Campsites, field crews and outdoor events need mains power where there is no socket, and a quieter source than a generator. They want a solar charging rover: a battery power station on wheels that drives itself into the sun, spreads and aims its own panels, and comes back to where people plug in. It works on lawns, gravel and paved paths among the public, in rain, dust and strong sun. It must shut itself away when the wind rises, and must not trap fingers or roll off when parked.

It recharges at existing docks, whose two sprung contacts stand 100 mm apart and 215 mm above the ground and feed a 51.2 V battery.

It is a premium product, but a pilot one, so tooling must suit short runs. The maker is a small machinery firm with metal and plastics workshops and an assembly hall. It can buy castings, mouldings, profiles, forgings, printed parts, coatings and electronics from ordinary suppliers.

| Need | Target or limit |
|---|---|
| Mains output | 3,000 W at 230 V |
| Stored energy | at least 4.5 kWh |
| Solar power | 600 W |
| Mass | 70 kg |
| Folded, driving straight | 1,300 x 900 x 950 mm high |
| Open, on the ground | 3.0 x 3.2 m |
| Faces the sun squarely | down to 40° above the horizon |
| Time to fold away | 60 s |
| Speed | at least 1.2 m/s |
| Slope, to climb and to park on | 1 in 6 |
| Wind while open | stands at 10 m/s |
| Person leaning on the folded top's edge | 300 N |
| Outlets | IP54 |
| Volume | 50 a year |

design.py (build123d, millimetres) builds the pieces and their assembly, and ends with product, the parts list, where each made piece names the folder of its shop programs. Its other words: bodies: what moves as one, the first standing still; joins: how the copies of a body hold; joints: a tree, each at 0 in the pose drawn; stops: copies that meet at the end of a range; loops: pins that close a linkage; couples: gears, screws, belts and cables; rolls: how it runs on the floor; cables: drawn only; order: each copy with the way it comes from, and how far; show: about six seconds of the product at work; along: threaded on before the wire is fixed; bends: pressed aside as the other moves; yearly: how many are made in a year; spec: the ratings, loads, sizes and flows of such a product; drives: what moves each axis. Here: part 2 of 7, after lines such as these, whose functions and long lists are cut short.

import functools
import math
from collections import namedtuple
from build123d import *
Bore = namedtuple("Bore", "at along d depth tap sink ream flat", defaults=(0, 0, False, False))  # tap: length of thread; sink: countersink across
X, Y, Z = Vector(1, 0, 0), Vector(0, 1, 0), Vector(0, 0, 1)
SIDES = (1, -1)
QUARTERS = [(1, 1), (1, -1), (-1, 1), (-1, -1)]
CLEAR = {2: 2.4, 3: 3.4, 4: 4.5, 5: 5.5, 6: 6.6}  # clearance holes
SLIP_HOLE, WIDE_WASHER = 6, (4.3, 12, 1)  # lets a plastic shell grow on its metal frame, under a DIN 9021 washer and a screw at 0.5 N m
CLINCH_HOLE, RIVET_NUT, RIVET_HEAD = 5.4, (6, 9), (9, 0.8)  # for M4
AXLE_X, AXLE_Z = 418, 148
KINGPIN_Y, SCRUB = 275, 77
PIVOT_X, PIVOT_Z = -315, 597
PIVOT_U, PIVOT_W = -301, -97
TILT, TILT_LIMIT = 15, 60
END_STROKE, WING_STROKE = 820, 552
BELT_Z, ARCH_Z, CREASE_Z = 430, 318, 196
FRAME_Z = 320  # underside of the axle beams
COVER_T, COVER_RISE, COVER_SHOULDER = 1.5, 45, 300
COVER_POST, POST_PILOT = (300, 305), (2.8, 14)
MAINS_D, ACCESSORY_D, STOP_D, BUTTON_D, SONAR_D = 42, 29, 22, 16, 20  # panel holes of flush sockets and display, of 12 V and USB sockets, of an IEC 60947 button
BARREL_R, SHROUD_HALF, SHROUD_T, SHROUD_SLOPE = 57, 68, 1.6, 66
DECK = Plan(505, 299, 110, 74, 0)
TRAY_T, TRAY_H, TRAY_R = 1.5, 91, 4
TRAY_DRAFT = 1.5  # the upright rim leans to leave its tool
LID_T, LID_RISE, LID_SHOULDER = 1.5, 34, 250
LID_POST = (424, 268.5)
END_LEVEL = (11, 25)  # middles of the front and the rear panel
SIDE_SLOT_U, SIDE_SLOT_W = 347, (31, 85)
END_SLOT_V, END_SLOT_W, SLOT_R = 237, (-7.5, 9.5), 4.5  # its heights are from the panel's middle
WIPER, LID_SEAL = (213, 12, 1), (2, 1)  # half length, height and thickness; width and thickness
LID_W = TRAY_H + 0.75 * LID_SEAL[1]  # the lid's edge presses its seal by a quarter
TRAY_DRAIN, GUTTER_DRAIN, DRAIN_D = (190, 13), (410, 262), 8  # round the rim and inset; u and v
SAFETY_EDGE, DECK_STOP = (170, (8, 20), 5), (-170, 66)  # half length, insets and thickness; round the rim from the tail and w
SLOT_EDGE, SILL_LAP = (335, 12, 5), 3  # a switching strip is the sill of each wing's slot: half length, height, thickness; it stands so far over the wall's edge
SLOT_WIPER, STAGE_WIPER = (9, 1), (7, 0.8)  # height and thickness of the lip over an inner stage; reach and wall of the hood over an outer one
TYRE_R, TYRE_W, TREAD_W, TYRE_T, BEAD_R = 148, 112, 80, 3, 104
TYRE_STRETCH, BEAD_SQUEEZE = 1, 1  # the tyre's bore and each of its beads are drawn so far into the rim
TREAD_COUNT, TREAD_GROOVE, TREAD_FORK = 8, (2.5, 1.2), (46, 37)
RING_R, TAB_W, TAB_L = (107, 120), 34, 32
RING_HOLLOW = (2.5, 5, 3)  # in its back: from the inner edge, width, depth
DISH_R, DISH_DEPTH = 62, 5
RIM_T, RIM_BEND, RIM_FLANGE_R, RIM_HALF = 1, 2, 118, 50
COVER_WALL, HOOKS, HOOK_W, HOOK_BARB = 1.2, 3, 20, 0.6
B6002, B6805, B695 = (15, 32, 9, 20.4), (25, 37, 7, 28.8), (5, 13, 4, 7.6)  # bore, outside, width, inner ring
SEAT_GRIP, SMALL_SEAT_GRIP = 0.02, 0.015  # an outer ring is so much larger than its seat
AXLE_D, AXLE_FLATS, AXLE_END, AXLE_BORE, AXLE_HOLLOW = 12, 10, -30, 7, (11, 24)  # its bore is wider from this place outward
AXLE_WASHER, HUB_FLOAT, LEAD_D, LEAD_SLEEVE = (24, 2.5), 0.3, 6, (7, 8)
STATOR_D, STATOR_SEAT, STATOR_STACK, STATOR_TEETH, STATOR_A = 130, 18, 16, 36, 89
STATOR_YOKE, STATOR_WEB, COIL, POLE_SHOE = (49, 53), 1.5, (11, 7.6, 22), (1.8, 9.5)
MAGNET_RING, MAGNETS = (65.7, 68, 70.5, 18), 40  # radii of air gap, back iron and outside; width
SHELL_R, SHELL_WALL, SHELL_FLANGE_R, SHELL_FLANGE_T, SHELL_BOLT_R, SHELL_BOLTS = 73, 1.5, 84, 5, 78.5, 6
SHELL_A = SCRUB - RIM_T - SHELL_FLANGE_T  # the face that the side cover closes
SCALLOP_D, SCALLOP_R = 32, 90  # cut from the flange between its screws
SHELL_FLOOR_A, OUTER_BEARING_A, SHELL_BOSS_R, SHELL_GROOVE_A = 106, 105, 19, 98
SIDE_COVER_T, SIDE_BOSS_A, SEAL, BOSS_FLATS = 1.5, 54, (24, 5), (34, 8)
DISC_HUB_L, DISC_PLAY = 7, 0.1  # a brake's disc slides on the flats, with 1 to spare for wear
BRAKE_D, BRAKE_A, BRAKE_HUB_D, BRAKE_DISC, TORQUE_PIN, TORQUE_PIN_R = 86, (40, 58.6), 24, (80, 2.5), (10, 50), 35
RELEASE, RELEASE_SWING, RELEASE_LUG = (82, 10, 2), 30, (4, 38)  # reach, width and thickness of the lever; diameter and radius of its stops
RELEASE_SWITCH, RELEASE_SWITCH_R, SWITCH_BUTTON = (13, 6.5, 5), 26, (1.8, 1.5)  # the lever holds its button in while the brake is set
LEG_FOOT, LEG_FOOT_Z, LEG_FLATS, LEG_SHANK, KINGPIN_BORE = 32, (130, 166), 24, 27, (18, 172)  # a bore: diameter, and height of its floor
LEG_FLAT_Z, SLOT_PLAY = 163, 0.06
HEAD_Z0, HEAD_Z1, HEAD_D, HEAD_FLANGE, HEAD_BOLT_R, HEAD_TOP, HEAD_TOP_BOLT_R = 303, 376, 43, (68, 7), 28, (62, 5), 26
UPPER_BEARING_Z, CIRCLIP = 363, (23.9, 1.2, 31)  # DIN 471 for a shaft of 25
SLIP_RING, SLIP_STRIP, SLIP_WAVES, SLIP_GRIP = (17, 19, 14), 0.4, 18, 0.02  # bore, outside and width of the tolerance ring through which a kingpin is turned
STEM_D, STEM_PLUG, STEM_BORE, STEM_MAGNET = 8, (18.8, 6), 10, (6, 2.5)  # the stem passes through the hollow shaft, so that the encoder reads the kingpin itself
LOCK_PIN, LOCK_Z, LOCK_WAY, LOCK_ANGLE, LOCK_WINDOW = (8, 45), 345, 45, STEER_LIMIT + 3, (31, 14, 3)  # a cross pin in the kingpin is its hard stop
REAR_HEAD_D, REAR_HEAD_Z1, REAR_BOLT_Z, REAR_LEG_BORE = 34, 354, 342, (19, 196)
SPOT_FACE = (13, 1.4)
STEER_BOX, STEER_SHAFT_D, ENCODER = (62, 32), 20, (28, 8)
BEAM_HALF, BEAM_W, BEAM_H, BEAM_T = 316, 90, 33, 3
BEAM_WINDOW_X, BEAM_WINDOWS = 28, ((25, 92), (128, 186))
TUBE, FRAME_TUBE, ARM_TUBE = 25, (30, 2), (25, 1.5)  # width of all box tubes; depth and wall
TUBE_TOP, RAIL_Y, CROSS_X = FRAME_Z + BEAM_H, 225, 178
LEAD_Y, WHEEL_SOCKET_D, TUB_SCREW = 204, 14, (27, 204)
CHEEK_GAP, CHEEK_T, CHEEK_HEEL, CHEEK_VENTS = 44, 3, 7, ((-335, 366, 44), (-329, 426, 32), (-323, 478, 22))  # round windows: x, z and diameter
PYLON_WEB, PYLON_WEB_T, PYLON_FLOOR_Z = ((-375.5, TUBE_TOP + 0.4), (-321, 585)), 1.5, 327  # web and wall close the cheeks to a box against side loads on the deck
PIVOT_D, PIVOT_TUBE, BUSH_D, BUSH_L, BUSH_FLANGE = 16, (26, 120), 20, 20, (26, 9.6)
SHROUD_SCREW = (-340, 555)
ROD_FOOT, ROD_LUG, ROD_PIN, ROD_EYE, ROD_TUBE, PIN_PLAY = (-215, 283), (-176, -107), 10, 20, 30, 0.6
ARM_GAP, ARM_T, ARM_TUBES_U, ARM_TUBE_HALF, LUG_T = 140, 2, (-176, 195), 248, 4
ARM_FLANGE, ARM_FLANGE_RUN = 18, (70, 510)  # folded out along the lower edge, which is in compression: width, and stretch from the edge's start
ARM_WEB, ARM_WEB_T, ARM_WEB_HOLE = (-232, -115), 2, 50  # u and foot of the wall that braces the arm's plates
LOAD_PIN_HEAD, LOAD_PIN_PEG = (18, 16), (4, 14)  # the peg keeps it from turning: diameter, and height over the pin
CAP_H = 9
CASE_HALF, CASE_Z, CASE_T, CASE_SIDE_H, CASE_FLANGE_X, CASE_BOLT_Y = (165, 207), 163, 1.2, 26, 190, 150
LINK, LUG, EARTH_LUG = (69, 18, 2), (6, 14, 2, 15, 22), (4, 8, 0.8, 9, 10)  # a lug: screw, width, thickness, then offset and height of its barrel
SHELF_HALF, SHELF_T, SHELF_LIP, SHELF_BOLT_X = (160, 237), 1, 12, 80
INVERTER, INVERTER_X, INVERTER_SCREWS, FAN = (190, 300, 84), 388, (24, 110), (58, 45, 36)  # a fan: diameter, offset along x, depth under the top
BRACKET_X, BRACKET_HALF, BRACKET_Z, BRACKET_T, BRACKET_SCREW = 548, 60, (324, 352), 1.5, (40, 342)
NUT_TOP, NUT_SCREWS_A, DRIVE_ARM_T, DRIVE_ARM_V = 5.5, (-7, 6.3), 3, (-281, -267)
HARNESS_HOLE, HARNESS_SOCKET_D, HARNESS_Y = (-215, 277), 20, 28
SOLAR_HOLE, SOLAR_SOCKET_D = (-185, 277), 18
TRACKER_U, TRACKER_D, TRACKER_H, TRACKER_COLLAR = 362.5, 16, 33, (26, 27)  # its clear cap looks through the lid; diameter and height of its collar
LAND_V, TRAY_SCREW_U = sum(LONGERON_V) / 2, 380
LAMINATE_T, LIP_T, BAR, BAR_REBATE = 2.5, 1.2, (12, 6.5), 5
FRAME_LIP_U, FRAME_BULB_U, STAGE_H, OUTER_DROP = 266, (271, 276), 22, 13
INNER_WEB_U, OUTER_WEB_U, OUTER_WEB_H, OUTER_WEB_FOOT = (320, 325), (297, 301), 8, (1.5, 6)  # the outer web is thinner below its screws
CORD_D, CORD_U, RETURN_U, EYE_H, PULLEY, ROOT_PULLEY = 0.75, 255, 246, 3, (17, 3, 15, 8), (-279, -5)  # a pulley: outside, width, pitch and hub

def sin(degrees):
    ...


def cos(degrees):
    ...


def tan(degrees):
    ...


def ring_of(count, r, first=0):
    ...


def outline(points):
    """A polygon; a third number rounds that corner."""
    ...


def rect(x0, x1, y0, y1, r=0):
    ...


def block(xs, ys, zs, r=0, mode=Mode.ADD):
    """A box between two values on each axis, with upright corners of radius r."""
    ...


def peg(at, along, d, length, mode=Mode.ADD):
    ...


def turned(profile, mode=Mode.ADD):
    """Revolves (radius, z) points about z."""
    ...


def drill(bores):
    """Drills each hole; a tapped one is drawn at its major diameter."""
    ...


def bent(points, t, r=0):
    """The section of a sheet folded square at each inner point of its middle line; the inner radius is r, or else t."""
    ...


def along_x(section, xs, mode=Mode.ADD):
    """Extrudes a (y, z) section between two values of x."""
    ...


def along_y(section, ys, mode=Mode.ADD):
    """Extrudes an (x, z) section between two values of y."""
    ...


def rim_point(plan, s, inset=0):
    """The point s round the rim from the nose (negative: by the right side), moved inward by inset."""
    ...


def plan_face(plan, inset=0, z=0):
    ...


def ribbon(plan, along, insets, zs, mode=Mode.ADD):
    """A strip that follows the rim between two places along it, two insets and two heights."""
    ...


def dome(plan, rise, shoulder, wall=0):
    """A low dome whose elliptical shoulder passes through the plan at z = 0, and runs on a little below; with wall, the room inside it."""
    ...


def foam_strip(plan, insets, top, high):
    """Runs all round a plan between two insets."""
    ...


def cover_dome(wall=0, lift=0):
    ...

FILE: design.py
# ---------------------------------------------------------------- deck shells


def tray_body(wall=0, top=TRAY_H):
    with BuildPart() as body:
        loft([plan_face(DECK, wall + (TRAY_H - w) * tan(TRAY_DRAFT), w) for w in (wall, top)], ruled=True)
        fillet(body.faces().sort_by(Axis.Z)[0].edges(), TRAY_R + TRAY_T - wall)
    return body.part


floor_hole = lambda u, v, d: Bore((u, v, 0), (0, 0, 1), d, 3)
TRAY_SCREWS = [floor_hole(su * TRAY_SCREW_U, sv * LAND_V, SLIP_HOLE) for su, sv in QUARTERS]
LID_SCREWS = [floor_hole(su * LID_POST[0], sv * LID_POST[1], 4) for su, sv in QUARTERS]
DECK_OUT = (rim_point(DECK, DECK_STOP[0]) - rim_point(DECK, DECK_STOP[0], 1)).normalized()
STOP_SEAT = Rot(0, 0, 180) * Location(Plane(rim_point(DECK, DECK_STOP[0], (TRAY_H - DECK_STOP[1]) * tan(TRAY_DRAFT)) + Z * DECK_STOP[1], z_dir=DECK_OUT * cos(TRAY_DRAFT) - Z * sin(TRAY_DRAFT)))
TRAY_HOLES = [
    *TRAY_SCREWS,
    *LID_SCREWS,
    *[floor_hole(u, s * LAND_V, SLIP_HOLE) for u in ARM_TUBES_U for s in SIDES],
    *[floor_hole(s * sum(INNER_WEB_U) / 2, s * (v + WING_STROKE), 9) for s in SIDES for v in DRIVE_ARM_V],  # the way to the drive arm's screws
    *[floor_hole(su * u, sv * v, DRAIN_D) for su, sv in QUARTERS for u, v in (GUTTER_DRAIN, tuple(rim_point(DECK, *TRAY_DRAIN))[:2])],
    floor_hole(*HARNESS_HOLE, HARNESS_SOCKET_D),
    floor_hole(*SOLAR_HOLE, SOLAR_SOCKET_D),
    Bore(tuple((STOP_SEAT * Pos(0, 0, 1)).position), tuple(-Plane(STOP_SEAT).z_dir), STOP_D, 5),
]


def end_slot(level, v0=-END_SLOT_V, v1=END_SLOT_V):
    return rect(v0, v1, *(level + w for w in END_SLOT_W), SLOT_R)


def make_tray():
    with BuildPart() as tray:
        add(tray_body())
        add(tray_body(TRAY_T, TRAY_H + 1), mode=Mode.SUBTRACT)
        extrude(Plane.XZ * rect(-SIDE_SLOT_U, SIDE_SLOT_U, *SIDE_SLOT_W, SLOT_R), DECK.half_width + 1, both=True, mode=Mode.SUBTRACT)
        for way, level in zip(SIDES, END_LEVEL):
            extrude(Plane.YZ * end_slot(level), way * (DECK.half_length + 1), mode=Mode.SUBTRACT)
        drill(TRAY_HOLES)
    return tray.part


def wiper(level):
    """Sticks inside the wall over an end slot, and sweeps water and grit off the laminate."""
    half, high, thick = WIPER
    with BuildPart() as lip:
        block((0, DECK.half_length), (-half, half), (level + END_TOP, level + END_TOP + high))
        add(tray_body(TRAY_T), mode=Mode.INTERSECT)
        add(tray_body(TRAY_T + thick), mode=Mode.SUBTRACT)
    return lip.part


def make_front_wiper():
    return wiper(END_LEVEL[0])


def make_rear_wiper():
    return wiper(END_LEVEL[1])


def make_safety_edge():
    """Sticks under an end of the tray, where this closes on the body."""
    half, insets, thick = SAFETY_EDGE
    with BuildPart() as edge:
        ribbon(DECK, (-half, half), insets, (-thick, 0))
    return edge.part


def make_slot_edge():
    """Its top on z = 0 and its back on y = 0; a finger that an outer stage draws on to it reverses the wing."""
    half, high, thick = SLOT_EDGE
    with BuildPart() as edge:
        along_x(outline([(0, -high), (thick, -high, 2), (thick, 0, 2), (0, 0)]), (-half, half))
    return edge.part


def make_slot_wiper():
    """Its lip on z = 0 and its back on y = 0; it lies on an inner laminate, and has a hole for the return cord's ferrule."""
    (high, thick), half = SLOT_WIPER, FRAME_LIP_U - 0.5
    with BuildPart() as lip:
        block((-half, half), (0, thick), (0, high))
        peg((CORD_U, 0, LIP_T + EYE_H), Y, 2.5, thick, Mode.SUBTRACT)
    return lip.part


def make_lid_seal():
    wide, thick = LID_SEAL
    return foam_strip(DECK, (0, wide), TRAY_H + thick, thick)


LID_HOLE = Bore((-TRACKER_U, 0, LID_W + LID_RISE), (0, 0, -1), TRACKER_D + 2, 8)


def lid_dome(wall=0):
    return Pos(0, 0, LID_W) * dome(DECK, LID_RISE, LID_SHOULDER, wall)


def make_lid():
    with BuildPart() as lid:
        add(lid_dome())
        add(lid_dome(LID_T), mode=Mode.SUBTRACT)
        split(bisect_by=Plane.XY.offset(LID_W))
        drill([LID_HOLE])
    return lid.part


def post(at, foot, d, pad, room, hand):
    """A hollow post for a screw from below, whose pad is bonded under a dome."""
    x, y = at
    with BuildPart() as piece:
        peg((x, y, foot), Z, d, 200)
        extrude(Plane.XY.offset(pad[2]) * rect(x - pad[0], x + d / 2 + 0.5, y - pad[1], y + d / 2 + 0.5, 4), 60)
        add(room.fuse(Solid.make_box(80, 80, pad[2] - foot + 2, Plane((x - 40, y - 40, foot)))), mode=Mode.INTERSECT)
        drill([Bore((x, y, foot), Z, *POST_PILOT), Bore((x, y, foot + POST_PILOT[1]), Z, d - 4, 200)])
        if hand < 0:
            mirror(piece.part, Plane.XZ, mode=Mode.REPLACE)
    return piece.part


def make_left_cover_post():
    return post(COVER_POST, FRAME_Z, 14, (16, 12, BELT_Z + 17), cover_dome(COVER_T), 1)


def make_right_cover_post():
    return post(COVER_POST, FRAME_Z, 14, (16, 12, BELT_Z + 17), cover_dome(COVER_T), -1)


def make_left_lid_post():
    return post(LID_POST, TRAY_T, 10, (18, 18, TRAY_H - 1), lid_dome(LID_T), 1)


def make_right_lid_post():
    return post(LID_POST, TRAY_T, 10, (18, 18, TRAY_H - 1), lid_dome(LID_T), -1)


# ---------------------------------------------------------------- wheel and hub motor, about z with z = 0 on the kingpin


def tyre_section(t=0):
    """The tyre's outside, or what lies t under it."""
    bead = RIM_HALF - RIM_T + BEAD_SQUEEZE - t
    side = [(BEAD_R - TYRE_STRETCH, bead, 0 if t else RIM_BEND), (RIM_FLANGE_R + 1 + t / 3, bead), (RING_R[1] + 3 + t / 3, TYRE_W / 2 - 1.4 * t, 3), (TYRE_R - t, TREAD_W / 2 - 0.55 * t, 22 - t)]
    return [(r, SCRUB + z, *rest) for r, z, *rest in side] + [(r, SCRUB - z, *rest) for r, z, *rest in side[::-1]]


def make_tyre():
    (wide, deep), (along, across) = TREAD_GROOVE, TREAD_FORK
    with BuildPart() as under_tread:
        turned(tyre_section(deep))
    with BuildPart() as groove:
        with BuildSketch(Plane((0, TYRE_R - 24, SCRUB), x_dir=-X, z_dir=Y)):
            half = [(20, wide / 2), (along, across), (along + wide, across - wide / 2), (21 + wide / 2, 0), (along + wide, wide / 2 - across), (along, -across), (20, -wide / 2)]
            add(outline(half + [(-x, -z) for x, z in half]))
        extrude(amount=30)
        add(under_tread.part, mode=Mode.SUBTRACT)
    with BuildPart() as tyre:
        turned(tyre_section())
        with PolarLocations(0, TREAD_COUNT, 180 / TREAD_COUNT):
            add(groove.part, mode=Mode.SUBTRACT)
        turned(tyre_section(TYRE_T), Mode.SUBTRACT)
    return tyre.part


def make_tyre_core():
    """Fills the tyre: it carries the load, grips the rim and holds the beads against the flanges."""
    with BuildPart() as core:
        turned(tyre_section(TYRE_T))
    return core.part


RIM_HOLES = [Bore((x, y, RIM_T), (0, 0, -1), CLEAR[4], RIM_T + 1) for x, y in ring_of(SHELL_BOLTS, SHELL_BOLT_R)]
RIM_HOLE_R = SHELL_R + 0.2


def make_rim_half():
    """Its disc lies on z = 0, the wheel's middle plane."""
    middle = [(RIM_HOLE_R, RIM_T / 2), (BEAD_R - RIM_T / 2, RIM_T / 2), (BEAD_R - RIM_T / 2, RIM_HALF - RIM_T / 2), (RIM_FLANGE_R, RIM_HALF - RIM_T / 2)]
    with BuildPart() as rim:
        revolve(Plane.XZ * bent(middle, RIM_T, RIM_BEND), Axis.Z)
        drill(RIM_HOLES)
    return rim.part


COVER_A = SCRUB + RIM_HALF
COVER_FACE_A = COVER_A + 3.5


def make_wheel_cover():
    """Three hooks hold it on the motor; their barbs slope at 45 degrees, so that it can be pulled off."""
    t, lip = COVER_WALL, BEAD_R - RIM_T - 0.3
    dish = [(DISH_R * k / 6, COVER_FACE_A - DISH_DEPTH * (1 - (k / 6) ** 2)) for k in range(7)]
    hook = [(SHELL_R + 0.2, COVER_FACE_A - 1), (SHELL_R + 0.2, SHELL_GROOVE_A + 3.1), (SHELL_R - HOOK_BARB, SHELL_GROOVE_A + 2.3), (SHELL_R - HOOK_BARB, SHELL_GROOVE_A + 1.6), (SHELL_R + 0.8, SHELL_GROOVE_A - 1.5), (SHELL_R + 2.4, SHELL_GROOVE_A - 1.5), (SHELL_R + 3.2, SHELL_GROOVE_A + 8), (SHELL_R + 4.5, COVER_FACE_A - 1)]
    with BuildPart() as cover:
        with BuildSketch(Plane.XZ):
            with BuildLine():
                ThreePointArc(dish[0], dish[3], dish[6])
                Polyline(dish[6], (RING_R[0] - 0.2, COVER_FACE_A), (RING_R[0] - 0.2, COVER_A + t), (RIM_FLANGE_R - 2, COVER_A + t), (RIM_FLANGE_R - 2, COVER_A), (lip, COVER_A), (lip, COVER_A - 7), (lip - 0.8, COVER_A - 8), (lip - t, COVER_A - 8), (lip - t, COVER_FACE_A - t), (DISH_R, COVER_FACE_A - t))
                ThreePointArc(*[(r, a - t) for r, a in dish[::-3]])
                Line((0, dish[0][1] - t), dish[0])
            make_face()
        revolve(axis=Axis.Z)
        for k in range(HOOKS):
            revolve(Rot(0, 0, 360 * k / HOOKS) * (Plane.XZ * outline(hook)), Axis.Z, math.degrees(HOOK_W / SHELL_R))
    return cover.part


def make_trim_ring():
    (inner, outer), (wall, wide, deep), top = RING_R, RING_HOLLOW, COVER_FACE_A + 3
    with BuildPart() as ring:
        turned([(inner, COVER_A + COVER_WALL), (outer - 1.5, COVER_A + COVER_WALL), (outer - 0.5, top - 2.5), (outer - 6, top, 6), (inner, top, 1)])
        add(sleeve(2 * (inner + wall), 2 * (inner + wall + wide), COVER_A, COVER_A + COVER_WALL + deep), mode=Mode.SUBTRACT)
        tab = [(inner - TAB_L, -TAB_W / 2 + 1, 8), (inner - 9, -TAB_W / 2, 7), (inner - 2, -TAB_W / 2 - 11), (inner + 2, -TAB_W / 2 - 11)]
        extrude(Plane.XY.offset(COVER_FACE_A) * outline(tab + [(x, -y, *r) for x, y, *r in tab[::-1]]), 2.5)
    return ring.part


SHELL_TOP_A, SEAT_6002 = OUTER_BEARING_A + B6002[2] + 3, (B6002[1] - SEAT_GRIP) / 2
SHELL_OUTSIDE = [(SHELL_BOSS_R - 1, SHELL_TOP_A), (SHELL_BOSS_R, SHELL_TOP_A - 1), (SHELL_BOSS_R, SHELL_FLOOR_A + SHELL_WALL), (SHELL_R - 1.5, SHELL_FLOOR_A + SHELL_WALL), (SHELL_R, SHELL_FLOOR_A + SHELL_WALL - 1.5), (SHELL_R, SCRUB - RIM_T), (SHELL_FLANGE_R, SCRUB - RIM_T), (SHELL_FLANGE_R, SHELL_A)]
RING_SEAT_A = STATOR_A + MAGNET_RING[3] / 2
SHELL_INSIDE = [(MAGNET_RING[2] + 0.55, SHELL_A), (MAGNET_RING[2] + 0.05, SHELL_A + 0.5), (MAGNET_RING[2] + 0.05, RING_SEAT_A), (MAGNET_RING[1] + 1.5, RING_SEAT_A), (MAGNET_RING[1] + 1.5, SHELL_FLOOR_A), (SEAT_6002 + 0.5, SHELL_FLOOR_A), (SEAT_6002, SHELL_FLOOR_A + 0.5), (SEAT_6002, OUTER_BEARING_A + B6002[2]), (13, OUTER_BEARING_A + B6002[2]), (13, SHELL_TOP_A - 2)]
SHELL_GROOVE = (0.8, 3)
SHELL_SCALLOPS = ring_of(2 * SHELL_BOLTS, SCALLOP_R, 90 / SHELL_BOLTS)
SHELL_HOLES = [Bore((x, y, SHELL_A), (0, 0, 1), d, SHELL_FLANGE_T + 3, SHELL_FLANGE_T + 2) for d, first in ((4, 0), (3, 180 / SHELL_BOLTS)) for x, y in ring_of(SHELL_BOLTS, SHELL_BOLT_R, first)]


def make_motor_shell():
    with BuildPart() as shell:
        turned([(0, SHELL_TOP_A), *SHELL_OUTSIDE, *SHELL_INSIDE, (0, SHELL_TOP_A - 2)])
        revolve(Plane.XZ * rect(SHELL_R - SHELL_GROOVE[0], SHELL_R + 1, SHELL_GROOVE_A, SHELL_GROOVE_A + SHELL_GROOVE[1]), Axis.Z, mode=Mode.SUBTRACT)
        with Locations((0, 0, SHELL_A)), Locations(*SHELL_SCALLOPS):
            Cylinder(SCALLOP_D / 2, 2 * SHELL_FLANGE_T, mode=Mode.SUBTRACT)
        drill(SHELL_HOLES)
    return shell.part


INNER_BEARING_A = SHELL_A - B6002[2]
SIDE_COVER_A, SPIGOT_A = SHELL_A - SIDE_COVER_T, SHELL_A + 2
SIDE_COVER_OUTSIDE = [(SHELL_BOSS_R - 0.5, SIDE_BOSS_A), (SHELL_BOSS_R, SIDE_BOSS_A + 0.5), (SHELL_BOSS_R, SIDE_COVER_A - 4), (SHELL_BOSS_R + 4, SIDE_COVER_A), (SHELL_FLANGE_R, SIDE_COVER_A)]
SIDE_COVER_SPIGOT = [(SHELL_FLANGE_R, SHELL_A), (MAGNET_RING[2], SHELL_A), (MAGNET_RING[2], SPIGOT_A - 0.4), (MAGNET_RING[2] - 0.4, SPIGOT_A)]
SIDE_COVER_INSIDE = [(MAGNET_RING[1], SPIGOT_A), (MAGNET_RING[1], SHELL_A), (SEAT_6002 + 0.5, SHELL_A), (SEAT_6002, SHELL_A - 0.5), (SEAT_6002, INNER_BEARING_A), (SEAL[0] / 2, INNER_BEARING_A), (SEAL[0] / 2, SIDE_BOSS_A)]
SIDE_COVER_HOLES = [Bore((*b.at[:2], SIDE_COVER_A), (0, 0, 1), CLEAR[b.d], SIDE_COVER_T + 2) for b in SHELL_HOLES]  # the first six clear the rim screws' tips


def make_side_cover():
    with BuildPart() as cover:
        turned(SIDE_COVER_OUTSIDE + SIDE_COVER_SPIGOT + SIDE_COVER_INSIDE)
        for s in SIDES:
            block((s * BOSS_FLATS[0] / 2, s * SHELL_R), (-SHELL_R, SHELL_R), (SIDE_BOSS_A, SIDE_BOSS_A + BOSS_FLATS[1]), mode=Mode.SUBTRACT)
        drill(SIDE_COVER_HOLES)
    return cover.part


AXLE_TOP_A, JOURNAL_R, SEAT_R = OUTER_BEARING_A + B6002[2] - 0.5, B6002[0] / 2, STATOR_SEAT / 2 + 0.015
SHOULDER_A, FLOAT_A = LEG_FLATS / 2 + AXLE_WASHER[1], OUTER_BEARING_A - HUB_FLOAT  # the outer bearing stands clear of its shoulder, so that the inner one alone locates the wheel
STATOR_HUB_A = (STATOR_A - 4, STATOR_A + 12)
AXLE_INBOARD = [(AXLE_D / 2 - 1.2, AXLE_END), (AXLE_D / 2, AXLE_END + 1.2), (AXLE_D / 2, SHOULDER_A), (JOURNAL_R - 0.3, SHOULDER_A), (JOURNAL_R, SHOULDER_A + 1), (JOURNAL_R, SHELL_A), (SEAT_R, SHELL_A)]
AXLE_OUTBOARD = [(SEAT_R, FLOAT_A), (JOURNAL_R, FLOAT_A), (JOURNAL_R, AXLE_TOP_A - 0.5), (JOURNAL_R - 0.5, AXLE_TOP_A)]
AXLE_LEAD_A, AXLE_THREAD_A = SHELL_A - 1.5, -LEG_FLATS / 2 + 1
AXLE_LEAD_HOLE = Bore((0, -12, AXLE_LEAD_A + 12), (0, sin(45), -cos(45)), LEAD_SLEEVE[0], 16)  # slants from the bore up to the stator


def make_axle():
    """From quenched and tempered bar; the stator's seat is knurled."""
    r, floor = AXLE_HOLLOW[0] / 2, AXLE_HOLLOW[1]
    with BuildPart() as axle:
        turned([*AXLE_INBOARD, *AXLE_OUTBOARD, (r, AXLE_TOP_A), (r, floor), (AXLE_BORE / 2, floor - (r - AXLE_BORE / 2) * tan(20)), (AXLE_BORE / 2, AXLE_END)])
        for s in SIDES:
            block((s * (AXLE_FLATS - SLOT_PLAY) / 2, s * AXLE_D), (-AXLE_D, AXLE_D), (AXLE_END, SHOULDER_A), mode=Mode.SUBTRACT)
        drill([AXLE_LEAD_HOLE])
    return axle.part


def make_shoulder_washer():
    """Keeps the axle's narrow shoulder out of the soft leg."""
    with BuildPart() as washer:
        with BuildSketch():
            Circle(AXLE_WASHER[0] / 2)
            with BuildSketch(mode=Mode.SUBTRACT):
                Circle(AXLE_D / 2 + 0.05)
                Rectangle(AXLE_FLATS, 2 * AXLE_D, mode=Mode.INTERSECT)
        extrude(amount=AXLE_WASHER[1])
    return washer.part


def make_axle_gland():
    with BuildPart() as gland:
        turned([(LEAD_D / 2, -1.5), (4.5, -1.5), (4.5, 0), (AXLE_BORE / 2 + 0.1, 0), (AXLE_BORE / 2 + 0.1, 7), (AXLE_BORE / 2 - 0.2, 8), (LEAD_D / 2, 8)])
    return gland.part


def make_stator():
    """A thin wound ring on an aluminium carrier."""
    (inner, yoke), (near, far), hub = STATOR_YOKE, STATOR_HUB_A, STATOR_SEAT / 2 + 4
    side = [(hub, STATOR_WEB / 2), (inner, STATOR_WEB / 2), (inner, STATOR_STACK / 2), (yoke, STATOR_STACK / 2)]
    with BuildPart() as stator:
        turned([(STATOR_SEAT / 2, near), (hub, near), *[(r, STATOR_A - a) for r, a in side], *[(r, STATOR_A + a) for r, a in side[::-1]], (hub, far), (STATOR_SEAT / 2, far)])
        with Locations((0, 0, STATOR_A)), PolarLocations(0, STATOR_TEETH):
            with Locations((yoke - 0.3 + COIL[0] / 2, 0)):
                Box(*COIL)
            with Locations((STATOR_D / 2 - 0.2 - POLE_SHOE[0] / 2, 0)):
                Box(*POLE_SHOE, STATOR_STACK)
    return stator.part


def make_magnet_ring():
    gap, iron, outside, width = MAGNET_RING
    with BuildPart() as ring:
        with BuildSketch(Plane.XY.offset(STATOR_A - width / 2)):
            Circle(outside)
            Circle(iron, mode=Mode.SUBTRACT)
            with PolarLocations((gap + iron + 0.5) / 2, MAGNETS):
                Rectangle(iron + 0.5 - gap, 9)
        extrude(amount=width)
    return ring.part


def sleeve(bore, outside, z0, z1):
    with BuildPart() as piece:
        turned([(bore / 2, z0), (outside / 2, z0), (outside / 2, z1), (bore / 2, z1)])
    return piece.part


BRAKE_SET_A, DISC_HUB_R, RELEASE_A = SHOULDER_A + 6, SHELL_BOSS_R + 2.8, BRAKE_A[0] - RELEASE[2] - 0.1


def make_brake_magnet():
    """Coil, springs, armature and end plate close round the disc. Its hub stops on the shoulder washer, and a pin into the leg takes the torque."""
    r, hub, (back, front), (disc, thick) = BRAKE_D / 2, BRAKE_HUB_D / 2, BRAKE_A, BRAKE_DISC
    collar = [(hub, SHOULDER_A), (hub, RELEASE_A - 1.6), (hub + 2, RELEASE_A - 1.6), (hub + 2, RELEASE_A - 0.1), (hub, RELEASE_A - 0.1), (hub, back)]
    room = [(DISC_HUB_R + 0.2, front), (DISC_HUB_R + 0.2, SIDE_BOSS_A + thick + 0.1), (disc / 2 + 1, SIDE_BOSS_A + thick + 0.1), (disc / 2 + 1, SIDE_BOSS_A - 0.1), (DISC_HUB_R, SIDE_BOSS_A - 0.1), (DISC_HUB_R, SIDE_BOSS_A - 3)]
    lug_angle = RELEASE_SWING / 2 + math.degrees(math.asin((RELEASE[1] + RELEASE_LUG[0]) / 2 / RELEASE_LUG[1]))
    with BuildPart() as brake:
        turned([(JOURNAL_R, SHOULDER_A), *collar, (r, back, 2), (r, front), *room, (14, SIDE_BOSS_A - 3), (14, back + 4), (JOURNAL_R, back + 4)])
        for sx, sy in QUARTERS:
            peg((sx * RELEASE_LUG[1] * cos(lug_angle), sy * RELEASE_LUG[1] * sin(lug_angle), back), -Z, RELEASE_LUG[0], RELEASE[2] + 1)
        peg((6, 0, BRAKE_SET_A), X, 5, 10, Mode.SUBTRACT)
        peg((0, -TORQUE_PIN_R, 0), Z, *TORQUE_PIN, Mode.SUBTRACT)
    return brake.part


def make_brake_disc():
    """Floats on the side cover's flats, so that the springs clamp it on both faces and load no bearing."""
    (disc, thick), across, long = BRAKE_DISC, BOSS_FLATS[0], DISC_HUB_L
    with BuildPart() as piece:
        peg((0, 0, SIDE_BOSS_A), Z, disc, thick)
        peg((0, 0, SIDE_BOSS_A), Z, 2 * DISC_HUB_R, long)
        with BuildSketch(Plane.XY.offset(SIDE_BOSS_A)):
            Circle(SHELL_BOSS_R + DISC_PLAY / 2)
            Rectangle(across + DISC_PLAY, disc, mode=Mode.INTERSECT)
        extrude(amount=long, mode=Mode.SUBTRACT)
    return piece.part


def make_brake_lever():
    """Turns a ball ramp that lifts the armature, and springs back when let go."""
    reach, wide, thick = RELEASE
    with BuildPart() as lever:
        with BuildSketch(Plane.XY.offset(RELEASE_A)):
            Circle(BRAKE_HUB_D / 2 + 6)
            add(rect(0, reach, -wide / 2, wide / 2))
            Circle(BRAKE_HUB_D / 2 + 0.05, mode=Mode.SUBTRACT)
        extrude(amount=thick)
        peg((reach, 0, RELEASE_A + thick), -Z, wide + 2, 26)
        add(Pos(reach, 0, RELEASE_A + thick - 22) * sleeve(8, wide + 4, 0, 6), mode=Mode.SUBTRACT)  # a loop of the cord that holds off both brakes lies in here
    return lever.part


def make_release_switch():
    """On the brake's back; the tip of its button lies on y = 0. It opens the stop loop as soon as the lever leaves its stop."""
    (long, wide, high), (d, out) = RELEASE_SWITCH, SWITCH_BUTTON
    with BuildPart() as switch:
        block((-long / 2, long / 2), (out, out + wide), (BRAKE_A[0] - high, BRAKE_A[0]), 0.5)
        peg((0, 0, RELEASE_A + RELEASE[2] / 2), Y, d, out)
    return switch.part


# ---------------------------------------------------------------- legs and steering, about the kingpin with y outward

WEB_Z = FRAME_Z + BEAM_T
CLIP_Z = UPPER_BEARING_Z + B6805[2]
LEG_TOP = CLIP_Z + 4
REAR_BOLT = Bore((0, REAR_HEAD_D / 2, REAR_BOLT_Z), (0, -1, 0), 6, REAR_HEAD_D + 3)
SPOT_FACES = [Bore((0, s * REAR_HEAD_D / 2, REAR_BOLT_Z), (0, -s, 0), *SPOT_FACE, flat=True) for s in SIDES]
TORQUE_HOLE = Bore((0, LEG_SHANK / 2, AXLE_Z + TORQUE_PIN_R), (0, -1, 0), TORQUE_PIN[0] + 0.2, LEG_SHANK + 4)


def leg_profile(top, journal):
    (z0, z1), r = LEG_FOOT_Z, journal / 2
    return [(LEG_FOOT / 2 - 2, z0), (LEG_FOOT / 2, z0 + 2), (LEG_FOOT / 2, z1), (LEG_SHANK / 2, z1 + 8), (LEG_SHANK / 2, HEAD_Z0), (r, HEAD_Z0), (r, top - 0.8), (r - 0.8, top)]


def leg(top, journal, bore):
    with BuildPart() as piece:
        turned([(0, LEG_FOOT_Z[0]), *leg_profile(top, journal), (bore[0] / 2, top), (bore[0] / 2, bore[1]), (0, bore[1])])
        for s in SIDES:
            block((-LEG_FOOT, LEG_FOOT), (s * LEG_FLATS / 2, s * LEG_FOOT), (LEG_FOOT_Z[0], LEG_FLAT_Z), mode=Mode.SUBTRACT)
        block((-AXLE_FLATS / 2, AXLE_FLATS / 2), (-LEG_FOOT, LEG_FOOT), [AXLE_Z + s * (AXLE_D + SLOT_PLAY) / 2 for s in SIDES], mode=Mode.SUBTRACT)
    return piece.part


RING_Z = LEG_TOP - SLIP_RING[2] - 1
STEM_Z, STEM_TOP = RING_Z - STEM_PLUG[1], HEAD_Z1 + STEER_BOX[1] + 1

RING_SEAT = [(SLIP_RING[1] / 2 + 0.3, LEG_TOP), (SLIP_RING[1] / 2, LEG_TOP - 0.5), (SLIP_RING[1] / 2, STEM_Z), (KINGPIN_BORE[0] / 2, STEM_Z)]


def cross_hole(across, angle, d, **more):
    """Right through a round piece, at the height of the lock pin."""
    way = Vector(cos(angle), sin(angle))
    return Bore(tuple(way * across / 2 + Z * LOCK_Z), tuple(-way), d, across + 4, **more)


LOCK_HOLE = cross_hole(B6805[0], LOCK_WAY, LOCK_PIN[0] - SEAT_GRIP, ream=True)


def make_kingpin():
    with BuildPart() as kingpin:
        add(leg(LEG_TOP, B6805[0], KINGPIN_BORE))
        add(sleeve(CIRCLIP[0], 30, CLIP_Z, CLIP_Z + CIRCLIP[1] + 0.1), mode=Mode.SUBTRACT)
        turned([(0, LEG_TOP), *RING_SEAT[:-1], (0, STEM_Z)], Mode.SUBTRACT)
        drill([LOCK_HOLE])
    return kingpin.part


def make_tolerance_ring():
    """A waved spring strip between the gear motor's shaft and the kingpin: a kerb makes it slip before the worm is overloaded."""
    bore, outside, wide = SLIP_RING
    wave = (outside - bore) / 2 - SLIP_STRIP / 2
    with BuildPart() as ring:
        with BuildSketch():
            Circle((outside + SLIP_GRIP) / 2)
            Circle(outside / 2 - SLIP_STRIP, mode=Mode.SUBTRACT)
        extrude(amount=wide)
        with Locations((0, 0, wide / 2)), PolarLocations((bore - SLIP_GRIP + wave) / 2, SLIP_WAVES):
            Box(wave, 1.5 * wave, wide - 3)
    return ring.part


def make_encoder_stem():
    with BuildPart() as stem:
        peg((0, 0, STEM_Z), Z, *STEM_PLUG)
        peg((0, 0, STEM_Z), Z, STEM_D, STEM_TOP - STEM_Z)
        peg((0, 0, STEM_TOP), -Z, STEM_MAGNET[0] + 0.1, STEM_MAGNET[1], Mode.SUBTRACT)
    return stem.part


REAR_JOURNAL = B6805[0] - 0.04


def make_rear_leg():
    with BuildPart() as piece:
        add(leg(REAR_HEAD_Z1, REAR_JOURNAL, REAR_LEG_BORE))
        drill([REAR_BOLT, TORQUE_HOLE])
    return piece.part


HEAD_HOLES = [Bore((x, y, WEB_Z), (0, 0, 1), 5, HEAD_FLANGE[1] + 3, HEAD_FLANGE[1] + 2) for x, y in ring_of(4, HEAD_BOLT_R, 45)]
HEAD_TOP_HOLES = [Bore((x, y, HEAD_Z1), (0, 0, -1), 4, HEAD_TOP[1] + 3, HEAD_TOP[1] + 2) for x, y in ring_of(4, HEAD_TOP_BOLT_R, 45)]
HEAD_FOOT = [(HEAD_D / 2 - 0.8, HEAD_Z0), (HEAD_D / 2, HEAD_Z0 + 0.8), (HEAD_D / 2, WEB_Z), (HEAD_FLANGE[0] / 2, WEB_Z)]
SEAT_6805 = (B6805[1] - SEAT_GRIP) / 2
HEAD_LOWER_SEAT = [(SEAT_6805 + 0.5, HEAD_Z0), (SEAT_6805, HEAD_Z0 + 0.5), (SEAT_6805, HEAD_Z0 + B6805[2]), (17.5, HEAD_Z0 + B6805[2])]
HEAD_UPPER_SEAT = [(SEAT_6805 + 0.5, HEAD_Z1), (SEAT_6805, HEAD_Z1 - 0.5), (SEAT_6805, UPPER_BEARING_Z), (17.5, UPPER_BEARING_Z)]
FLANGE_TOP_Z = WEB_Z + HEAD_FLANGE[1]
LOCK_CRADLES = [cross_hole(HEAD_D, LOCK_WAY + s * LOCK_ANGLE, LOCK_PIN[0] + 0.5) for s in SIDES]  # the pin beds in these at each lock


def lock_window():
    wide, high, r = LOCK_WINDOW
    return rect(-wide / 2, wide / 2, -high / 2, high / 2, r)


def make_steering_head():
    spool = [(HEAD_FLANGE[0] / 2, FLANGE_TOP_Z), (HEAD_D / 2, FLANGE_TOP_Z), (HEAD_D / 2, HEAD_Z1 - HEAD_TOP[1]), (HEAD_TOP[0] / 2, HEAD_Z1 - HEAD_TOP[1]), (HEAD_TOP[0] / 2, HEAD_Z1)]
    with BuildPart() as head:
        turned(HEAD_FOOT + spool + HEAD_UPPER_SEAT + HEAD_LOWER_SEAT[::-1])
        drill(HEAD_HOLES + HEAD_TOP_HOLES + LOCK_CRADLES)
        extrude(Plane((0, 0, LOCK_Z), x_dir=(-sin(LOCK_WAY), cos(LOCK_WAY), 0), z_dir=(cos(LOCK_WAY), sin(LOCK_WAY), 0)) * lock_window(), HEAD_D, both=True, mode=Mode.SUBTRACT)
    return head.part


SOCKET_FOOT = [(REAR_HEAD_D / 2 - 1, HEAD_Z0), (REAR_HEAD_D / 2, HEAD_Z0 + 1), (REAR_HEAD_D / 2, FRAME_Z - 5), (HEAD_D / 2, FRAME_Z - 0.5), *HEAD_FOOT[2:]]
SOCKET_TOP = [(HEAD_FLANGE[0] / 2, FLANGE_TOP_Z), (REAR_HEAD_D / 2 + 3, FLANGE_TOP_Z), (REAR_HEAD_D / 2, FLANGE_TOP_Z + 3), (REAR_HEAD_D / 2, REAR_HEAD_Z1 - 1), (REAR_HEAD_D / 2 - 1, REAR_HEAD_Z1)]
SOCKET_BORE = [(B6805[0] / 2 + 0.4, HEAD_Z0), (B6805[0] / 2, HEAD_Z0 + 0.4), (B6805[0] / 2, REAR_HEAD_Z1)]


def make_leg_socket():
    with BuildPart() as socket:
        turned(SOCKET_FOOT + SOCKET_TOP + SOCKET_BORE[::-1])
        drill([*HEAD_HOLES, REAR_BOLT, *SPOT_FACES])
    return socket.part


def make_steering_motor():
    side, high = STEER_BOX
    with BuildPart() as motor:
        block((-side / 2, side / 2), (-side / 2, side / 2), (HEAD_Z1, HEAD_Z1 + high), 10)
        peg((12, -side / 2, HEAD_Z1 + high / 2 + 2), -Y, 36, 72)
        peg((0, 0, HEAD_Z1 + high), Z, *ENCODER)
        peg((0, 0, HEAD_Z1), Z, STEER_SHAFT_D + 0.1, high - 4, Mode.SUBTRACT)
        peg((0, 0, HEAD_Z1), Z, STEM_BORE, STEM_TOP + 1 - HEAD_Z1, Mode.SUBTRACT)
        drill([Bore(b.at, Z, CLEAR[4], high) for b in HEAD_TOP_HOLES] + [Bore(Vector(b.at) + Z * 7, Z, 8, high) for b in HEAD_TOP_HOLES])
    return motor.part


def make_steering_shaft():
    r, tip, neck, top = SLIP_RING[0] / 2, RING_Z + 0.5, LEG_TOP + 0.5, HEAD_Z1 + STEER_BOX[1] - 4.1
    with BuildPart() as shaft:
        turned([(STEM_BORE / 2, tip), (r - 0.4, tip), (r, tip + 1), (r, neck), (STEER_SHAFT_D / 2, neck), (STEER_SHAFT_D / 2, top), (STEM_BORE / 2, top)])
    return shaft.part


# ---------------------------------------------------------------- frame and pylon

web_hole = lambda x, y, d: Bore((x, y, FRAME_Z), (0, 0, 1), d, BEAM_T + 3)
BEAM_CUTOUTS = [
    *[web_hole(0, s * y, d) for s in SIDES for y, d in ((KINGPIN_Y, HEAD_D + 0.3), (LEAD_Y, WHEEL_SOCKET_D))],
    *[web_hole(b.at[0], s * KINGPIN_Y + b.at[1], CLEAR[5]) for s in SIDES for b in HEAD_HOLES],
    *[web_hole(sx * INVERTER_SCREWS[0], sy * INVERTER_SCREWS[1], CLEAR[5]) for sx, sy in QUARTERS],
]
BRACKET_HOLES = [Bore((BEAM_W / 2, s * BRACKET_SCREW[0], BRACKET_SCREW[1]), (-1, 0, 0), CLINCH_HOLE, BEAM_T + 3) for s in SIDES]
TUB_NUT_HOLES = [web_hole(sx * TUB_SCREW[0], sy * TUB_SCREW[1], CLINCH_HOLE) for sx, sy in QUARTERS]
BEAM_SEATS = [*TUB_NUT_HOLES, *BRACKET_HOLES, web_hole(0, 0, EARTH_LUG[0])]  # of clinch nuts and of the earth stud


def beam_openings():
    """Seen from above: windows in the web, and notches in which the rails pass through both flanges."""
    windows = [rect(-BEAM_WINDOW_X, BEAM_WINDOW_X, s * y0, s * y1, 12) for s in SIDES for y0, y1 in BEAM_WINDOWS]
    return windows + [rect(sx * (BEAM_W / 2 - 2 * BEAM_T - 1), sx * BEAM_W, sy * RAIL_Y - TUBE / 2 - 0.1, sy * RAIL_Y + TUBE / 2 + 0.1) for sx, sy in QUARTERS]


def make_axle_beam():
    x, z = (BEAM_W - BEAM_T) / 2, FRAME_Z + BEAM_T / 2
    with BuildPart() as beam:
        along_y(bent([(-x, TUBE_TOP), (-x, z), (x, z), (x, TUBE_TOP)], BEAM_T), (-BEAM_HALF, BEAM_HALF))
        for opening in beam_openings():
            extrude(Plane.XY.offset(FRAME_Z) * opening, BEAM_H, mode=Mode.SUBTRACT)
        drill(BEAM_CUTOUTS + BEAM_SEATS)
    return beam.part


def box_tube(size, half, holes):
    """Along x, its top face on z = 0."""
    deep, wall = size
    with BuildPart() as tube:
        along_x(rect(-TUBE / 2, TUBE / 2, -deep, 0), (-half, half))
        along_x(rect(wall - TUBE / 2, TUBE / 2 - wall, wall - deep, -wall), (-half, half), Mode.SUBTRACT)
        drill(holes)
    return tube.part


RAIL_HALF, BAY_HALF, CROSS_HALF = AXLE_X + BEAM_W / 2, AXLE_X - BEAM_W / 2, RAIL_Y - TUBE / 2
bolt_holes = lambda tube, x, size: [Bore((s * x, 0, z), (0, 0, way), d, 5) for s in SIDES for z, way, d in ((0, -1, CLEAR[size]), (-tube[0], 1, 2 * size + 1))]  # the head passes the lower wall
CROSS_HOLES, ARM_TUBE_HOLES = bolt_holes(FRAME_TUBE, CASE_BOLT_Y, 6), bolt_holes(ARM_TUBE, LAND_V, 4)
RAIL_HOLES = [Bore((s * SHELF_BOLT_X, 0, 0), (0, 0, -1), RIVET_NUT[0], 5) for s in SIDES]


def make_frame_rail():
    return box_tube(FRAME_TUBE, RAIL_HALF, RAIL_HOLES)


def make_frame_cross_tube():
    return box_tube(FRAME_TUBE, CROSS_HALF, CROSS_HOLES)


def make_arm_tube():
    return box_tube(ARM_TUBE, ARM_TUBE_HALF, ARM_TUBE_HOLES)


def plate(shape, t, holes=()):
    """A flat piece lying on z = 0."""
    with BuildPart() as piece:
        extrude(shape, t)
        drill(holes)
    return piece.part


PYLON_WALL_X = PIVOT_X + PIVOT_TUBE[0] / 2 + 0.1 + PYLON_WEB_T / 2


def cheek_shape():
    """Seen from the side: it fills the bay between the rear beam and the rear cross tube."""
    rear, front, low = -BAY_HALF, -CROSS_X - TUBE / 2, TUBE_TOP - FRAME_TUBE[0]
    with BuildSketch() as cheek:
        add(outline([(rear, low), (ROD_FOOT[0] - 50, low, 20), (ROD_FOOT[0] - 16, ROD_FOOT[1] - 17, 15), (ROD_FOOT[0] + 18, ROD_FOOT[1] - 17, 15), (front, low), (front, TUBE_TOP + 6, 10), (PIVOT_X + 48, 508, 60), (PIVOT_X + 20, PIVOT_Z + 23, 20), (PIVOT_X - 24, PIVOT_Z + 23, 20), (rear - CHEEK_HEEL, TUBE_TOP), (rear, TUBE_TOP)]))
        add(outline([(PYLON_WALL_X + 7, 356, 12), (-226, 356, 12), (PYLON_WALL_X + 7, 516, 6)]), mode=Mode.SUBTRACT)
        for x, z, d in CHEEK_VENTS:
            with Locations((x, z)):
                Circle(d / 2, mode=Mode.SUBTRACT)
        with Locations((PIVOT_X, PIVOT_Z)):
            Circle(PIVOT_TUBE[0] / 2 + 0.1, mode=Mode.SUBTRACT)
        with Locations((ROD_FOOT[0], ROD_FOOT[1] + LOAD_PIN_PEG[1])):
            Circle(LOAD_PIN_PEG[0] / 2 + 0.25, mode=Mode.SUBTRACT)
    return cheek.sketch


CHEEK_HOLES = [Bore((*ROD_FOOT, CHEEK_T), (0, 0, -1), ROD_PIN, CHEEK_T + 4, ream=True), Bore((*SHROUD_SCREW, CHEEK_T), (0, 0, -1), CLINCH_HOLE, CHEEK_T + 3)]


def make_pylon_cheek():
    return plate(cheek_shape(), CHEEK_T, CHEEK_HOLES)


def pylon_web_shape():
    return rect(0, math.dist(*PYLON_WEB), -CHEEK_GAP / 2, CHEEK_GAP / 2)


def make_pylon_web():
    return plate(pylon_web_shape(), PYLON_WEB_T)


def make_pylon_wall():
    """The box's floor and front: from the rear beam's flange to the pivot tube."""
    with BuildPart() as wall:
        along_y(bent([(-BAY_HALF, PYLON_FLOOR_Z), (PYLON_WALL_X, PYLON_FLOOR_Z), (PYLON_WALL_X, PIVOT_Z)], PYLON_WEB_T), (-CHEEK_GAP / 2, CHEEK_GAP / 2))
    return wall.part


def make_pivot_tube():
    r, half = PIVOT_TUBE[0] / 2, PIVOT_TUBE[1] / 2
    end = [(BUSH_D / 2, half - 0.5), (BUSH_D / 2 + 0.5, half), (r - 0.5, half), (r, half - 0.5)]
    with BuildPart() as tube:
        turned(end + [(x, -z) for x, z in end[::-1]])
    return tube.part


BUSH_BORE = PIVOT_D + 0.1
BUSH_OUTSIDE = [(BUSH_D / 2 - 0.5, -BUSH_L), (BUSH_D / 2 + 0.03, 1 - BUSH_L), (BUSH_D / 2 + 0.03, 0), (BUSH_FLANGE[0] / 2, 0), (BUSH_FLANGE[0] / 2, BUSH_FLANGE[1])]


def make_pivot_bush():
    with BuildPart() as bush:
        turned([*BUSH_OUTSIDE, (BUSH_BORE / 2, BUSH_FLANGE[1]), (BUSH_BORE / 2, -BUSH_L)])
    return bush.part


PIN_HALF, PIN_R = ARM_GAP / 2 + ARM_T, PIVOT_D / 2 - 0.03
PIN_HOLES = [Bore((0, 0, s * PIN_HALF), (0, 0, -s), 5, 19, 14) for s in SIDES]


def make_pivot_pin():
    end = [(PIN_R, PIN_HALF - 1), (PIN_R - 0.6, PIN_HALF), (0, PIN_HALF)]
    with BuildPart() as pin:
        turned(end + [(x, -z) for x, z in end[::-1]])
        drill(PIN_HOLES)
    return pin.part


def make_pivot_cap():
    r = BARREL_R - 1
    with BuildPart() as cap:
        turned([(0, 0), (13, 0), (13, CAP_H - 2), (r - 4, CAP_H - 4), (r - 2, 0), (r, 0), (r - 2, CAP_H - 2, 4), (14, CAP_H), (0, CAP_H)])
        drill([Bore((0, 0, CAP_H), -Z, CLEAR[5], CAP_H), Bore((0, 0, CAP_H), -Z, 10.5, 4)])
    return cap.part


ROD_PIN_R, CLIP_GROOVE, ROD_PIN_HEAD = ROD_PIN / 2 - 0.02, (8, 1.05), (14, 3)  # groove for DIN 6799 8
FOOT_PIN_GRIP, LUG_PIN_GRIP = CHEEK_GAP + 2 * CHEEK_T + PIN_PLAY, ROD_EYE + 1 + 2 * LUG_T + PIN_PLAY


def rod_pin_profile(grip):
    return [(ROD_PIN_R - 0.8, -grip - 4), (ROD_PIN_R, -grip - 3.2), (ROD_PIN_R, 0), (ROD_PIN_HEAD[0] / 2, 0), (ROD_PIN_HEAD[0] / 2, ROD_PIN_HEAD[1])]


def rod_pin(grip):
    with BuildPart() as pin:
        turned([(0, -grip - 4), *rod_pin_profile(grip), (0, ROD_PIN_HEAD[1])])
        add(sleeve(CLIP_GROOVE[0], 12, -grip - CLIP_GROOVE[1], -grip), mode=Mode.SUBTRACT)
    return pin.part


def make_load_pin():
    """Weighs the push rod's force, and with it the wind on the deck or a hand under its edge."""
    d, high = LOAD_PIN_PEG
    with BuildPart() as pin:
        add(rod_pin(FOOT_PIN_GRIP))
        peg((0, 0, 0), Z, *LOAD_PIN_HEAD)
        block((0, high + d), (-d, d), (0, 2), 1)
        peg((high, 0, 0), -Z, d, CHEEK_T)
    return pin.part


def make_lug_pin():
    return rod_pin(LUG_PIN_GRIP)


ARM_TIP_U = ARM_TUBES_U[1] + TUBE / 2 + 14
ARM_HEEL, ARM_TOE = Vector(PIVOT_U + 10, PIVOT_W - BARREL_R + 1), Vector(ARM_TIP_U, -TUBE - 12)
ARM_EDGE = Plane(ARM_HEEL, x_dir=ARM_TOE - ARM_HEEL, z_dir=Z)  # x runs along the lower edge, y into the plate


def arm_shape():
    """Seen from the side, in the deck's frame, without its flange."""
    r = BARREL_R
    with BuildSketch() as arm:
        add(outline([(PIVOT_U - r + 1, PIVOT_W + 8), (ARM_HEEL.X, ARM_HEEL.Y), (ARM_TOE.X, ARM_TOE.Y, 10), (ARM_TIP_U, 0), (PIVOT_U - r + 14, 0)]))
        with Locations((PIVOT_U, PIVOT_W)):
            Circle(r)
        for u in ARM_TUBES_U:
            add(rect(u - TUBE / 2, u + TUBE / 2, -TUBE, 1), mode=Mode.SUBTRACT)
        for window in (((-208, -50), (-208, -118), (-140, -106), (-140, -50)), ((-122, -16), (-122, -100), (-10, -75), (-10, -16)), ((8, -16), (8, -71), (140, -41), (140, -16))):
            add(outline([(*corner, 8) for corner in window]), mode=Mode.SUBTRACT)
    return arm.sketch


ARM_HOLES = [Bore((PIVOT_U, PIVOT_W, ARM_T), (0, 0, -1), PIVOT_D, ARM_T + 7, ream=True)]
LUG_HOLES = [Bore((*ROD_LUG, LUG_T), (0, 0, -1), ROD_PIN, LUG_T + 4, ream=True)]


def arm_plate(way):
    """Its flange is folded toward +z (1) or -z (-1)."""
    t, (start, end) = ARM_T, ARM_FLANGE_RUN
    fold = bent([(1, t / 2), (-1.5 * t, t / 2), (-1.5 * t, t / 2 + way * (ARM_FLANGE - t / 2))], t)
    with BuildPart() as piece:
        extrude(arm_shape(), t)
        extrude(Plane(ARM_EDGE.from_local_coords((start, 0)), x_dir=ARM_EDGE.y_dir, z_dir=ARM_EDGE.x_dir) * fold, end - start, dir=ARM_EDGE.x_dir)
        drill(ARM_HOLES)
    return piece.part


def make_arm_plate():
    return arm_plate(-1)


def make_right_arm_plate():
    return arm_plate(1)


WEB_END_U, WEB_TOP_W, LUGS_HALF = ARM_TUBES_U[0] - TUBE / 2, ARM_WEB_T / 2 - TUBE, ROD_EYE / 2 + 0.5 + LUG_T
WEB_HOLE_W, WEB_NOTCH = (ARM_WEB[1] + WEB_TOP_W) / 2, 14


def make_arm_web():
    """Boxes the arm in between the pylon's head and the first tube, and takes the deck's side loads in shear."""
    u, foot = ARM_WEB
    with BuildPart() as web:
        along_y(bent([(u, foot), (u, WEB_TOP_W), (WEB_END_U, WEB_TOP_W)], ARM_WEB_T), (-ARM_GAP / 2, ARM_GAP / 2))
        block((WEB_END_U - WEB_NOTCH, WEB_END_U), (-LUGS_HALF, LUGS_HALF), (-TUBE, 0), mode=Mode.SUBTRACT)
        peg((u - ARM_WEB_T, 0, WEB_HOLE_W), X, ARM_WEB_HOLE, 2 * ARM_WEB_T, Mode.SUBTRACT)
    return web.part


def lug_shape():
    u, w = ROD_LUG
    side = [(TUBE / 2, -TUBE), (TUBE / 2, -2), (26, -2), (26, -TUBE - 8), (12, w - 14, 11)]
    return outline([(u + x, *rest) for x, *rest in side] + [(u - x, *rest) for x, *rest in side[::-1]])


def make_rod_lug():
    return plate(lug_shape(), LUG_T, LUG_HOLES)


DECK_AT = Pos(PIVOT_X, 0, PIVOT_Z) * Rot(0, TILT, 0) * Pos(-PIVOT_U, 0, -PIVOT_W)
ROD_BASE, ROD_HEAD = Vector(ROD_FOOT[0], 0, ROD_FOOT[1]), (DECK_AT * Pos(ROD_LUG[0], 0, ROD_LUG[1])).position
ROD_WAY, ROD_L = (ROD_HEAD - ROD_BASE).normalized(), (ROD_HEAD - ROD_BASE).length


def make_push_rod_case():
    """Along z from its foot pin; the motor lies to the rear."""
    half = CHEEK_GAP / 2 - 0.5
    with BuildPart() as case:
        along_y(outline([(-12, -12, 8), (12, -12, 8), (12, 14), (-12, 14)]), (-half, half))
        block((-56, 17), (-19, 19), (14, 52), 14)
        peg((0, 0, 52), Z, ROD_TUBE, ROD_L - 72)
        peg((-37, 0, 52), Z, 36, 84)
        drill([Bore((0, -half, 0), Y, ROD_PIN + 0.05, 2 * half), Bore((0, 0, 56), Z, ROD_EYE + 0.1, ROD_L)])
    return case.part


def make_push_rod():
    with BuildPart() as rod:
        peg((0, 0, 58), Z, ROD_EYE, ROD_L - 46)
        drill([Bore((0, -ROD_EYE, ROD_L), Y, ROD_PIN + 0.05, 2 * ROD_EYE)])
    return rod.part


harness_x = lambda aside: ROD_FOOT[0] - 12 + 2 * aside
